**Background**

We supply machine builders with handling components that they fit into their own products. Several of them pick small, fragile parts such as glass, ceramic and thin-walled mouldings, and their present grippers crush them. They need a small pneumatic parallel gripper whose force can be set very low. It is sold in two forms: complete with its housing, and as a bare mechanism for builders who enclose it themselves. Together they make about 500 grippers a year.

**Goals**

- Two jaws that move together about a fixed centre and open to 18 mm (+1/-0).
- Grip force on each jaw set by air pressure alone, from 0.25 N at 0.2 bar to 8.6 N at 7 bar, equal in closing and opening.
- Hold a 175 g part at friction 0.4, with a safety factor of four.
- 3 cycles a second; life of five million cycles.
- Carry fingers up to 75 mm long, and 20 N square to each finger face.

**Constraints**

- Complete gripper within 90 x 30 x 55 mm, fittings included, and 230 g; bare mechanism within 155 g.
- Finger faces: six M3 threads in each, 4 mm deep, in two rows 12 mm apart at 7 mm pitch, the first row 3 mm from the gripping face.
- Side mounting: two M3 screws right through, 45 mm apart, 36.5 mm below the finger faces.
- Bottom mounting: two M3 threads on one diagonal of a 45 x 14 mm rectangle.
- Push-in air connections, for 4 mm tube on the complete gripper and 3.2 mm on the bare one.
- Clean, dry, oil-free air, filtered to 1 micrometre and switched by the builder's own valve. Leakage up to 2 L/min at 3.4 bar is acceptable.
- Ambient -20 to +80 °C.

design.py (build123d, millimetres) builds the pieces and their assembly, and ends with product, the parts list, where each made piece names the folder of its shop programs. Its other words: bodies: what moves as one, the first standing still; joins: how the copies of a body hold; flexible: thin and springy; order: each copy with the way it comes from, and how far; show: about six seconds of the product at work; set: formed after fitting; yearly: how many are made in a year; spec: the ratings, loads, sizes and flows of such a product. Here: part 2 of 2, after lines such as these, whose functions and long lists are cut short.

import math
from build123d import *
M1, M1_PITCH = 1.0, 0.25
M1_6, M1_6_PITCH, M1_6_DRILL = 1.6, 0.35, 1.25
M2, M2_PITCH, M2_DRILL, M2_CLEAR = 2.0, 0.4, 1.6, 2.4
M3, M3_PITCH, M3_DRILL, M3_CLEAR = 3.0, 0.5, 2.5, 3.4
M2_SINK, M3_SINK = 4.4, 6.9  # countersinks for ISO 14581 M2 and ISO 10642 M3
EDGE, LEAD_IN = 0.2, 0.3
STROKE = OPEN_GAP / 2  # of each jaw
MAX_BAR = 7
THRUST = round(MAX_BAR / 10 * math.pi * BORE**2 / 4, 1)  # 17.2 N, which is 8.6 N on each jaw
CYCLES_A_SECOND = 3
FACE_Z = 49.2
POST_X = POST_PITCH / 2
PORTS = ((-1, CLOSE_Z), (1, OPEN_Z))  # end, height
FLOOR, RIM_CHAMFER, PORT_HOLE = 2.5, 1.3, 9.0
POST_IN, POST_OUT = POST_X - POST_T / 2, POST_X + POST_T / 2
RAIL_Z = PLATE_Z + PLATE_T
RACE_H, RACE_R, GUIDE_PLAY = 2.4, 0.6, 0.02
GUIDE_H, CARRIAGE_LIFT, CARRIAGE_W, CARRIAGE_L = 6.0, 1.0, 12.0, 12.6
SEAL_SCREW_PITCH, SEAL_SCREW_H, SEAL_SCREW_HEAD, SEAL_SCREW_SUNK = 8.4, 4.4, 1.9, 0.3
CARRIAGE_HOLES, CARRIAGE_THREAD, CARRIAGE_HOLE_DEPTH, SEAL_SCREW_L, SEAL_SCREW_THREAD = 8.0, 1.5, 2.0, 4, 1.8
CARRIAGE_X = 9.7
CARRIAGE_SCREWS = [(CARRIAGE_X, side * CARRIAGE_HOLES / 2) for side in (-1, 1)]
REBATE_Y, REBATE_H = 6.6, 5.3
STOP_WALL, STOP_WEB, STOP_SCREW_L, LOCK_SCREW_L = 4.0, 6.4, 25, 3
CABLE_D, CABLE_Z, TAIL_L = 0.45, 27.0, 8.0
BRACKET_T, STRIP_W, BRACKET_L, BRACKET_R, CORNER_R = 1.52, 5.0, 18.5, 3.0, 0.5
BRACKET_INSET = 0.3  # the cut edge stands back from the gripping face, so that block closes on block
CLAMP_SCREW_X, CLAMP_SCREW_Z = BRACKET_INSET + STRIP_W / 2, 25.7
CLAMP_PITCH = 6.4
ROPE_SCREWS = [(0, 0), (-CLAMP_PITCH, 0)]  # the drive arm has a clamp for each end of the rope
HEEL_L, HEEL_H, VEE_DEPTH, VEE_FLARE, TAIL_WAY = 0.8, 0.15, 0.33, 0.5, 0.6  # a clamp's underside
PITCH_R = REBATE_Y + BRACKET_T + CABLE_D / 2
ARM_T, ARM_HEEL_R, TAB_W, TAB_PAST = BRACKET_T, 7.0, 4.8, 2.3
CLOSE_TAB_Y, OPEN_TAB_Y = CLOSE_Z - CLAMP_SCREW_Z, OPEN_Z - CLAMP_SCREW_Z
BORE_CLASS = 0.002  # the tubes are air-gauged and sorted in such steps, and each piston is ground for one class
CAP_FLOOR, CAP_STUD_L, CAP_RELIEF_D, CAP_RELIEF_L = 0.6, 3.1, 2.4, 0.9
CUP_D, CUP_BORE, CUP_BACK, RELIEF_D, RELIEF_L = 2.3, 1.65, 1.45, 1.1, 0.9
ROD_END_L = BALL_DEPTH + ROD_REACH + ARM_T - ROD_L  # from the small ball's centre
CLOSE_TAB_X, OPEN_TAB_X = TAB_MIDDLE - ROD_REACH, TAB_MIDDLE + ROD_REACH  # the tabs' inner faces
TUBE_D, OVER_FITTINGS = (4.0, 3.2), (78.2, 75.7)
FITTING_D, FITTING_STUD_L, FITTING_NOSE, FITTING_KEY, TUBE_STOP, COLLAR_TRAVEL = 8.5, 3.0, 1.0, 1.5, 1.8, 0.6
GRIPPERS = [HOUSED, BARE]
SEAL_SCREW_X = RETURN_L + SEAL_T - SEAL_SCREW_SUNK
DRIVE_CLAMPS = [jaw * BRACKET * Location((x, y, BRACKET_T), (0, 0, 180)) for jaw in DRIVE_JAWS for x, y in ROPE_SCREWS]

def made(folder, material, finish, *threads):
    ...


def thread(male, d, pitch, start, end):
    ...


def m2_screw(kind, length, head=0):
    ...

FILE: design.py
def mechanism(n, tag):
    """Bodies, joints, joins and order of assembly of gripper n (0 or 1); tag starts the names of its bodies and joints."""
    place = GRIPPERS[n]

    def at(x, y, z):
        return [round(v, 3) for v in (place * Pos(x, y, z)).position]

    def way(x, y, z):
        return [round(a - b, 3) for a, b in zip(at(x, y, z), at(0, 0, 0))]

    def one(piece):
        """The copy of a piece that each gripper has once."""
        return f"{piece}-{n + 1}"

    def of(k, piece):
        """The copy of a piece on side k: 0 drive jaw, -x pulley or closing cylinder; 1 the other."""
        return f"{piece}-{2 * n + k + 1}"

    def several(k, piece, count):
        return [f"{piece}-{(2 * n + k) * count + i + 1}" for i in range(count)]

    def both(piece):
        return [of(0, piece), of(1, piece)]

    def slider(k):
        return [of(k, "Carriage"), *several(k, "Return cap", 2), *several(k, "End seal", 2), *several(k, "Seal screw", 4)]

    def jaw(k):
        return [*slider(k), *several(k, "Carriage screw", 2), *several(k, "Plug", 2), *several(k, "Bracket screw", 2)]

    def cylinder(k):
        return [of(k, "Cylinder cap"), of(k, "Glass cylinder")]

    def plunger(k):
        return [of(k, piece) for piece in ("Piston", "Piston rod", "Ball retainer", "Rod end", "Rod nut")]

    def half_loop(k, end):
        """The course of the loop's half that runs from the drive arm's outer (k = 0) or inner clamp round pulley k to the follower."""
        def on(body, angle):
            sin, cos = math.sin(math.radians(angle)), math.cos(math.radians(angle))
            return [body, at(end * (POST_X + PITCH_R * sin), PITCH_R * cos, CABLE_Z), way(end * cos, -sin, 0)]

        middle = 90 - end * math.degrees(STROKE / PITCH_R) / 2  # of the stretch that never leaves the groove
        return [[drive_jaw, at(-STROKE - CLAMP_SCREW_X - ROPE_SCREWS[k][0], PITCH_R, CABLE_Z), way(end, 0, 0)],
                on("body", 0), *[on(wheels[k], middle + angle) for angle in (-45, 0, 45)], on("body", 180),
                [follower_jaw, at(STROKE + CLAMP_SCREW_X, -PITCH_R, CABLE_Z), way(-end, 0, 0)]]

    def put(copies, direction, travel):
        return {"put": copies if isinstance(copies, list) else [copies], "from": way(*direction), "travel": travel}

    grip, follow, drive_jaw, follower_jaw = (tag + name for name in ("grip", "follow", "drive jaw", "follower jaw"))
    wheels = [tag + "first pulley", tag + "second pulley"]
    sides = list(enumerate((-1, 1)))
    up, down, front, back = (0, 0, 1), (0, 0, -1), (0, -1, 0), (0, 1, 0)
    follower_screw = f"Clamp screw-{len(DRIVE_CLAMPS) + n + 1}"
    tail_z = CLAMP_SCREW_Z + STRIP_W / 2 - TAIL_WAY + CABLE_D / 2
    tail = [[drive_jaw, at(x - STROKE - BRACKET_INSET, PITCH_R, z), way(-1, 0, 0)]
            for x, z in ((CLAMP_PITCH + TAIL_L, tail_z), (CLAMP_PITCH - STRIP_W + EDGE, tail_z), (-VEE_FLARE, CABLE_Z))]

    # Both actuators go on the drive arm first, while a screwdriver reaches each rod end's slot and a spanner its nut.
    steps = [{"put": [one("Drive arm")]}, put(both("Drive dowel"), back, 6)]
    for k, end in sides:
        rod, tube, mouth, post = f"{tag}plunger {k + 1}", f"{tag}cylinder {k + 1}", (-end, 0, 0), (end, 0, 0)
        steps += [
            {"group": rod, "steps": [{"put": [of(k, "Piston")]}, put(of(k, "Piston rod"), mouth, 8),
                                     put(of(k, "Ball retainer"), mouth, 20), put(of(k, "Rod end"), mouth, 6), put(of(k, "Rod nut"), mouth, 6)]},
            put("@" + rod, post, 8),
            {"group": tube, "steps": [{"put": [of(k, "Cylinder cap")]}, put(of(k, "Glass cylinder"), mouth, 6)]},
            put("@" + tube, post, 28)]

    bridge = [{"put": [one("Bridge plate")]}, put(one("Rail"), up, 8)]
    for k, end in sides:
        wheel, idler = f"{tag}wheel {k + 1}", f"{tag}idler {k + 1}"
        bridge += [
            {"group": idler, "steps": [
                {"put": [of(k, "Axle")]},
                {"group": wheel, "steps": [{"put": [of(k, "Pulley")]}, put([of(k, "Bearing inner ring"), of(k, "Bearing outer ring")], up, 6)]},
                put("@" + wheel, up, 12), put(of(k, "Spacer"), up, 8)]},
            put("@" + idler, down, 8), put(of(k, "Axle screw"), up, 15)]
    guide = [{"put": [one("Frame")]}, {"group": tag + "bridge", "steps": bridge}, put(f"@{tag}bridge", up, 10), put(both("Rail screw"), up, 15)]
    for k, end in sides:
        guide += [put(slider(k), (end, 0, 0), 25), put(one(("Drive block", "Follower block")[k]), up, 8),
                  put(several(k, "Carriage screw", 2), up, 16)]
    guide += [put(one("Stop screw"), (-1, 0, 0), 48), put(one("Lock screw"), (1, 0, 0), 22)]

    # The cylinders are slid up their pistons to pass between the posts; then a key through each port screws its cap home.
    slid = CAP_STUD_L + EDGE
    aside = {**{copy: way(slid / 2, 0, 0) for copy in (one("Drive arm"), *both("Drive dowel"), *plunger(0), *plunger(1))},
             **{copy: way(-end * slid, 0, 0) for k, end in sides for copy in cylinder(k)}}
    steps += [
        {"group": tag + "guide", "steps": guide}, {**put(f"@{tag}guide", front, 24), "aside": aside},
        put(several(0, "Bracket screw", 2), back, 10),
        {"group": tag + "bracket", "steps": [{"put": [one("Follower bracket")]}, put(one("Follower dowel"), front, 6)]},
        put(f"@{tag}bracket", front, 8), put(several(1, "Bracket screw", 2), front, 10),
        {"put": [one("Cable loop")], "in_place": "wound"},
        *[put(of(k, piece), back, 8) for k in (1, 0) for piece in ("Cable clamp", "Clamp screw")],
        put(one("Follower clamp"), front, 6), put(follower_screw, front, 8),
        put(several(0, "Plug", 2) + several(1, "Plug", 2), up, 6)]
    ports = []
    for k, end in sides:
        port, fitting = f"{tag}port {k + 1}", [f"{piece} {VERSIONS[n]}-{k + 1}" for piece in ("Fitting", "Release collar")]
        ports += [{"group": port, "steps": [{"put": fitting}, put(of(k, "Fitting seal"), (-end, 0, 0), 6)]},
                  put("@" + port, (end, 0, 0), 16)]

    return {
        "bodies": {
            drive_jaw: [*jaw(0), *plunger(0), *plunger(1), one("Drive block"), one("Drive arm"),
                        *both("Cable clamp"), *both("Clamp screw"), *both("Drive dowel")],
            follower_jaw: [*jaw(1), follower_screw,
                           *map(one, ("Follower block", "Follower bracket", "Follower clamp", "Follower dowel", "Stop screw", "Lock screw"))],
            **{wheels[k]: [of(k, "Pulley"), of(k, "Bearing outer ring")] for k, _ in sides}},
        "joins": [
            *[join for k, _ in sides for join in (
                [of(k, "Axle"), one("Frame"), "glue"],
                [of(k, "Bearing outer ring"), of(k, "Pulley"), "glue"],
                [of(k, "Drive dowel"), one("Drive arm"), "press"],
                [of(k, "Glass cylinder"), of(k, "Cylinder cap"), "glue"],
                [of(k, "Ball retainer"), of(k, "Piston"), "glue"],
                [of(k, "Rod end"), of(k, "Piston rod"), "stake"])],  # the lip is rolled over the ball and leaves it free to swivel
            *[[plug, one(block), "glue"] for k, block in enumerate(("Drive block", "Follower block")) for plug in several(k, "Plug", 2)],
            [one("Follower dowel"), one("Follower bracket"), "press"]],
        "joints": [
            {"name": grip, "type": "slide", "on": "body", "moves": drive_jaw, "at": at(-STROKE - CARRIAGE_X, 0, RAIL_Z + RACE_H),
             "axis": way(1, 0, 0), "range": [0, STROKE]},
            {"name": follow, "type": "slide", "on": "body", "moves": follower_jaw, "at": at(STROKE + CARRIAGE_X, 0, RAIL_Z + RACE_H),
             "axis": way(-1, 0, 0), "range": [0, STROKE]},
            *[{"name": wheels[k], "type": "hinge", "on": "body", "moves": wheels[k], "at": at(end * POST_X, 0, CABLE_Z), "axis": [0, 0, -1]}
              for k, end in sides]],
        "couples": [
            {"follows": follow, "drive": grip, "ratio": 1, "cable": True},
            {"follows": wheels[0], "drive": grip, "ratio": math.degrees(1 / PITCH_R), "cable": True},
            {"follows": wheels[1], "drive": wheels[0], "between": [of(1, "Pulley"), of(0, "Pulley")], "belt": one("Cable loop")}],
        "cables": [{"d": CABLE_D, "finish": "stainless steel", "through": course} for course in (tail + half_loop(0, -1), half_loop(1, 1))],
        # The stop screw sets the open gap between 18 and 19; it stands at 18.
        "stops": [{"joint": grip, "at": 0, "between": [one("Drive block"), one("Stop screw")]},
                  {"joint": grip, "at": STROKE, "between": [one("Drive block"), one("Follower block")]}],
        "drives": [{"joint": grip, "by": [of(0, "Glass cylinder"), of(0, "Piston")], "rated": THRUST, "peak": THRUST,
                    "speed": 2 * STROKE * CYCLES_A_SECOND, "brake": False}],
        "tools": [{"on": one("Drive block"), "at": at(0, 0, FACE_Z), "payload_kg": 0.175}],
        "carries": [{"on": [one(block)], "newtons": 20} for block in ("Drive block", "Follower block")],
        "work": [{"drive": grip, "by": "fluid", "out": follow, "travel": STROKE, "newtons": THRUST / 2, "rated": THRUST}],
        "loads": [{"in": glass, "bar": MAX_BAR} for glass in both("Glass cylinder")],
        "flows": [{"of": "air", "bar": MAX_BAR, "in": at(end * (OVER_FITTINGS[n] / 2 - 1), 0, z),
                   "out": at(end * (POST_IN - CAP_FLOOR - 1), 0, z), "bore": 1.5} for end, z in PORTS],
        "steps": steps, "ports": ports}


ALUMINIUM, STAINLESS, STAINLESS_SHEET, BRASS = "aluminium 6061-T6", "stainless steel 303", "stainless steel 304", "brass C360"
SOFT_BRASS, FERRITIC = "brass C260", "stainless steel 430"  # beside glass, 430 grows half as much with heat as 303
SLIDE_UNIT = "IKO LWL5 miniature linear ball guide carriage, stainless"
BALL_BEARING = "ball bearing MR84 4x8x2, stainless"
VERSIONS = ("AP", "BP")
PUSH_IN = {version: f"push-in fitting M3 for {tube:g} mm tube, round body, 10 bar" for version, tube in zip(VERSIONS, TUBE_D)}
TORX, LOW_HEAD = "countersunk Torx screw ISO 14581", "low pan head screw JCIS 10-70"
TORX_HEAD = (M2_SINK - M2) / 2
housed, bare = mechanism(0, ""), mechanism(1, "bare ")

# Supply: clean dry air at 0.2 to 7 bar from an outside 5/2 valve, with flow restrictors set for 3 cycles a second at most.
# Each fitting feeds its cylinder straight through post and cap, and what leaks past the pistons leaves between the jaws.
# This version has no electric part. Every screw goes in with thread locker but the stop screw, which has its lock screw.
# The bare mechanism is run in at full pressure; then the rope's tension is reset, the jaws are centred and the plugs go in.
product = {
    "name": "Airpot Gramforce G8-18 pneumatic parallel gripper, housed and bare",
    "yearly": 500,
    "pieces": {
        "Housing": made("housing", ALUMINIUM, "aluminium"),
        "Label": made("label", "PET", "#c4c8d0 plastic"),
        "Frame": made("frame", ALUMINIUM, "aluminium",
                      *[thread(False, M3, M3_PITCH, [end * POST_OUT, 0, z - FLOOR], [end * POST_IN, 0, z - FLOOR]) for end, z in PORTS]),
        "Bridge plate": made("bridge_plate", ALUMINIUM, "aluminium"),
        "Axle": made("axle", STAINLESS, "stainless steel"),
        "Spacer": made("spacer", STAINLESS, "stainless steel"),
        "Pulley": made("pulley", BRASS, "brass"),
        "Drive block": made("drive_block", STAINLESS, "stainless steel"),
        "Follower block": made("follower_block", STAINLESS, "stainless steel"),
        "Plug": made("plug", ALUMINIUM, "aluminium"),
        "Follower bracket": made("follower_bracket", STAINLESS_SHEET, "stainless steel"),
        "Cable clamp": made("cable_clamp", STAINLESS_SHEET, "stainless steel"),
        "Follower clamp": made("follower_clamp", STAINLESS_SHEET, "stainless steel"),
        "Drive arm": made("drive_arm", STAINLESS_SHEET, "stainless steel",
                          thread(False, M1_6, M1_6_PITCH, [CLOSE_TAB_X, CLOSE_TAB_Y, -REBATE_Y], [CLOSE_TAB_X - ARM_T, CLOSE_TAB_Y, -REBATE_Y]),
                          thread(False, M1_6, M1_6_PITCH, [OPEN_TAB_X, OPEN_TAB_Y, -REBATE_Y], [OPEN_TAB_X + ARM_T, OPEN_TAB_Y, -REBATE_Y])),
        "Cylinder cap": made("cylinder_cap", FERRITIC, "steel", thread(True, M3, M3_PITCH, [0, 0, -CAP_RELIEF_L], [0, 0, -CAP_STUD_L])),
        "Piston": made("piston", FERRITIC, "dark grey nickel"),
        "Ball retainer": made("ball_retainer", BRASS, "brass"),
        "Piston rod": made("piston_rod", STAINLESS, "stainless steel"),
        "Rod end": {**made("rod_end", SOFT_BRASS, "brass", thread(True, M1_6, M1_6_PITCH, [0, 0, CUP_BACK + RELIEF_L], [0, 0, ROD_END_L])), "set": True},
        "Glass cylinder": {"bought": f"precision-bore borosilicate glass tube 7.5 x 5.6 x 24.5, ground outside, bores sorted to {BORE_CLASS}",
                           "material": "glass", "finish": "clear", "grams": 1.1},
        "Rail": {"bought": "IKO LWL5 miniature linear ball guide rail, 60 long, stainless", "finish": "stainless steel", "grams": 7.2},
        "Carriage": {"bought": SLIDE_UNIT, "finish": "stainless steel", "grams": 3.9,
                     "threads": [thread(False, M2, M2_PITCH, [0, y, GUIDE_H], [0, y, GUIDE_H - CARRIAGE_THREAD]) for _, y in CARRIAGE_SCREWS]
                     + [thread(False, M1, M1_PITCH, *[[end * (CARRIAGE_L / 2 - depth), side * SEAL_SCREW_PITCH / 2, SEAL_SCREW_H]
                                                      for depth in (0, SEAL_SCREW_THREAD)]) for end in (-1, 1) for side in (-1, 1)]},
        "Return cap": {"bought": SLIDE_UNIT, "material": "acetal (POM)", "finish": "#0a84c0 plastic", "grams": 0.14},
        "End seal": {"bought": SLIDE_UNIT, "finish": "black plastic", "grams": 0.04},
        "Seal screw": {"bought": SLIDE_UNIT, "finish": "stainless steel", "grams": 0.02,
                       "threads": [thread(True, M1, M1_PITCH, [0, 0, -SEAL_SCREW_X], [0, 0, -SEAL_SCREW_L])]},
        "Bearing inner ring": {"bought": BALL_BEARING, "finish": "stainless steel", "grams": 0.12},
        "Bearing outer ring": {"bought": BALL_BEARING, "finish": "stainless steel", "grams": 0.27},
        "Cable loop": {"bought": f"stainless wire rope 7x19, {CABLE_D} mm, pre-stretched and lubricated", "material": STAINLESS_SHEET,
                       "finish": "stainless steel", "grams": 0.12, "flexible": True},
        **{f"Fitting {version}": {"bought": name, "material": BRASS, "finish": "nickel", "grams": 3.6,
                                  "threads": [thread(True, M3, M3_PITCH, [0, 0, 0], [0, 0, -FITTING_STUD_L])]} for version, name in PUSH_IN.items()},
        **{f"Release collar {version}": {"bought": name, "material": "acetal (POM)", "finish": "#2c2d36 plastic", "grams": 0.15}
           for version, name in PUSH_IN.items()},
        "Fitting seal": {"bought": "ORING 3x1", "material": "rubber NBR"},
        "Housing screw": {"bought": "ISO10642 M3x8", "finish": "stainless steel"},
        "Carriage screw": {"bought": "ISO4762 M2x8", "finish": "stainless steel"},
        "Stop screw": {"bought": f"ISO4762 M2x{STOP_SCREW_L}", "finish": "stainless steel"},
        "Lock screw": {"bought": f"ISO4026 M2x{LOCK_SCREW_L}", "finish": "stainless steel"},
        "Rod nut": {"bought": "ISO4035 M1.6", "finish": "stainless steel"},
        "Rail screw": m2_screw(LOW_HEAD, 10),
        "Axle screw": m2_screw(LOW_HEAD, 6),
        "Bracket screw": m2_screw(TORX, 4, TORX_HEAD),
        "Clamp screw": m2_screw(TORX, 4, TORX_HEAD),
        **{f"{jaw} dowel": {"bought": "dowel pin 2 m6 x 3, stainless", "material": STAINLESS, "finish": "stainless steel"}
           for jaw in ("Drive", "Follower")},
    },
    "bodies": {"body": ["Housing-1", "Frame-1", "Frame-2"], **housed["bodies"], **bare["bodies"]},
    "joins": [["Label-1", "Housing-1", "glue"], *housed["joins"], *bare["joins"]],
    **{key: housed[key] + bare[key] for key in ("joints", "couples", "cables", "stops", "drives", "tools", "carries")},
    "order": [
        {"put": ["Housing-1"]},
        {"group": "mechanism", "steps": housed["steps"]},
        {"put": ["@mechanism"], "from": [0, 0, 1], "travel": 50},
        {"put": ["Housing screw-1", "Housing screw-2"], "from": [0, 0, -1], "travel": 12},
        *housed["ports"],
        {"put": ["Label-1"], "from": [0, -1, 0], "travel": 10},
        {"group": "bare mechanism", "steps": bare["steps"]},
        {"put": ["@bare mechanism"], "from": [0, 0, 1], "travel": 50},
        *bare["ports"],
    ],
    "show": [{"move": {"grip": to, "bare grip": to}, "seconds": seconds}
             for to, seconds in ((STROKE, 1.5), (0, 1.2), (STROKE / 2, 0.7), (0, 0.7), (STROKE, 0.5), (0, 0.5), (STROKE, 0.5), (0, 0.5))],
    "spec": {
        "grams": 205 + 138,
        "mates": [["Drive block-1", "M3"], ["Follower block-1", "M3"], ["Frame-1", "M3"]],
        **{key: housed[key] + bare[key] for key in ("work", "loads", "flows")},
    },
}
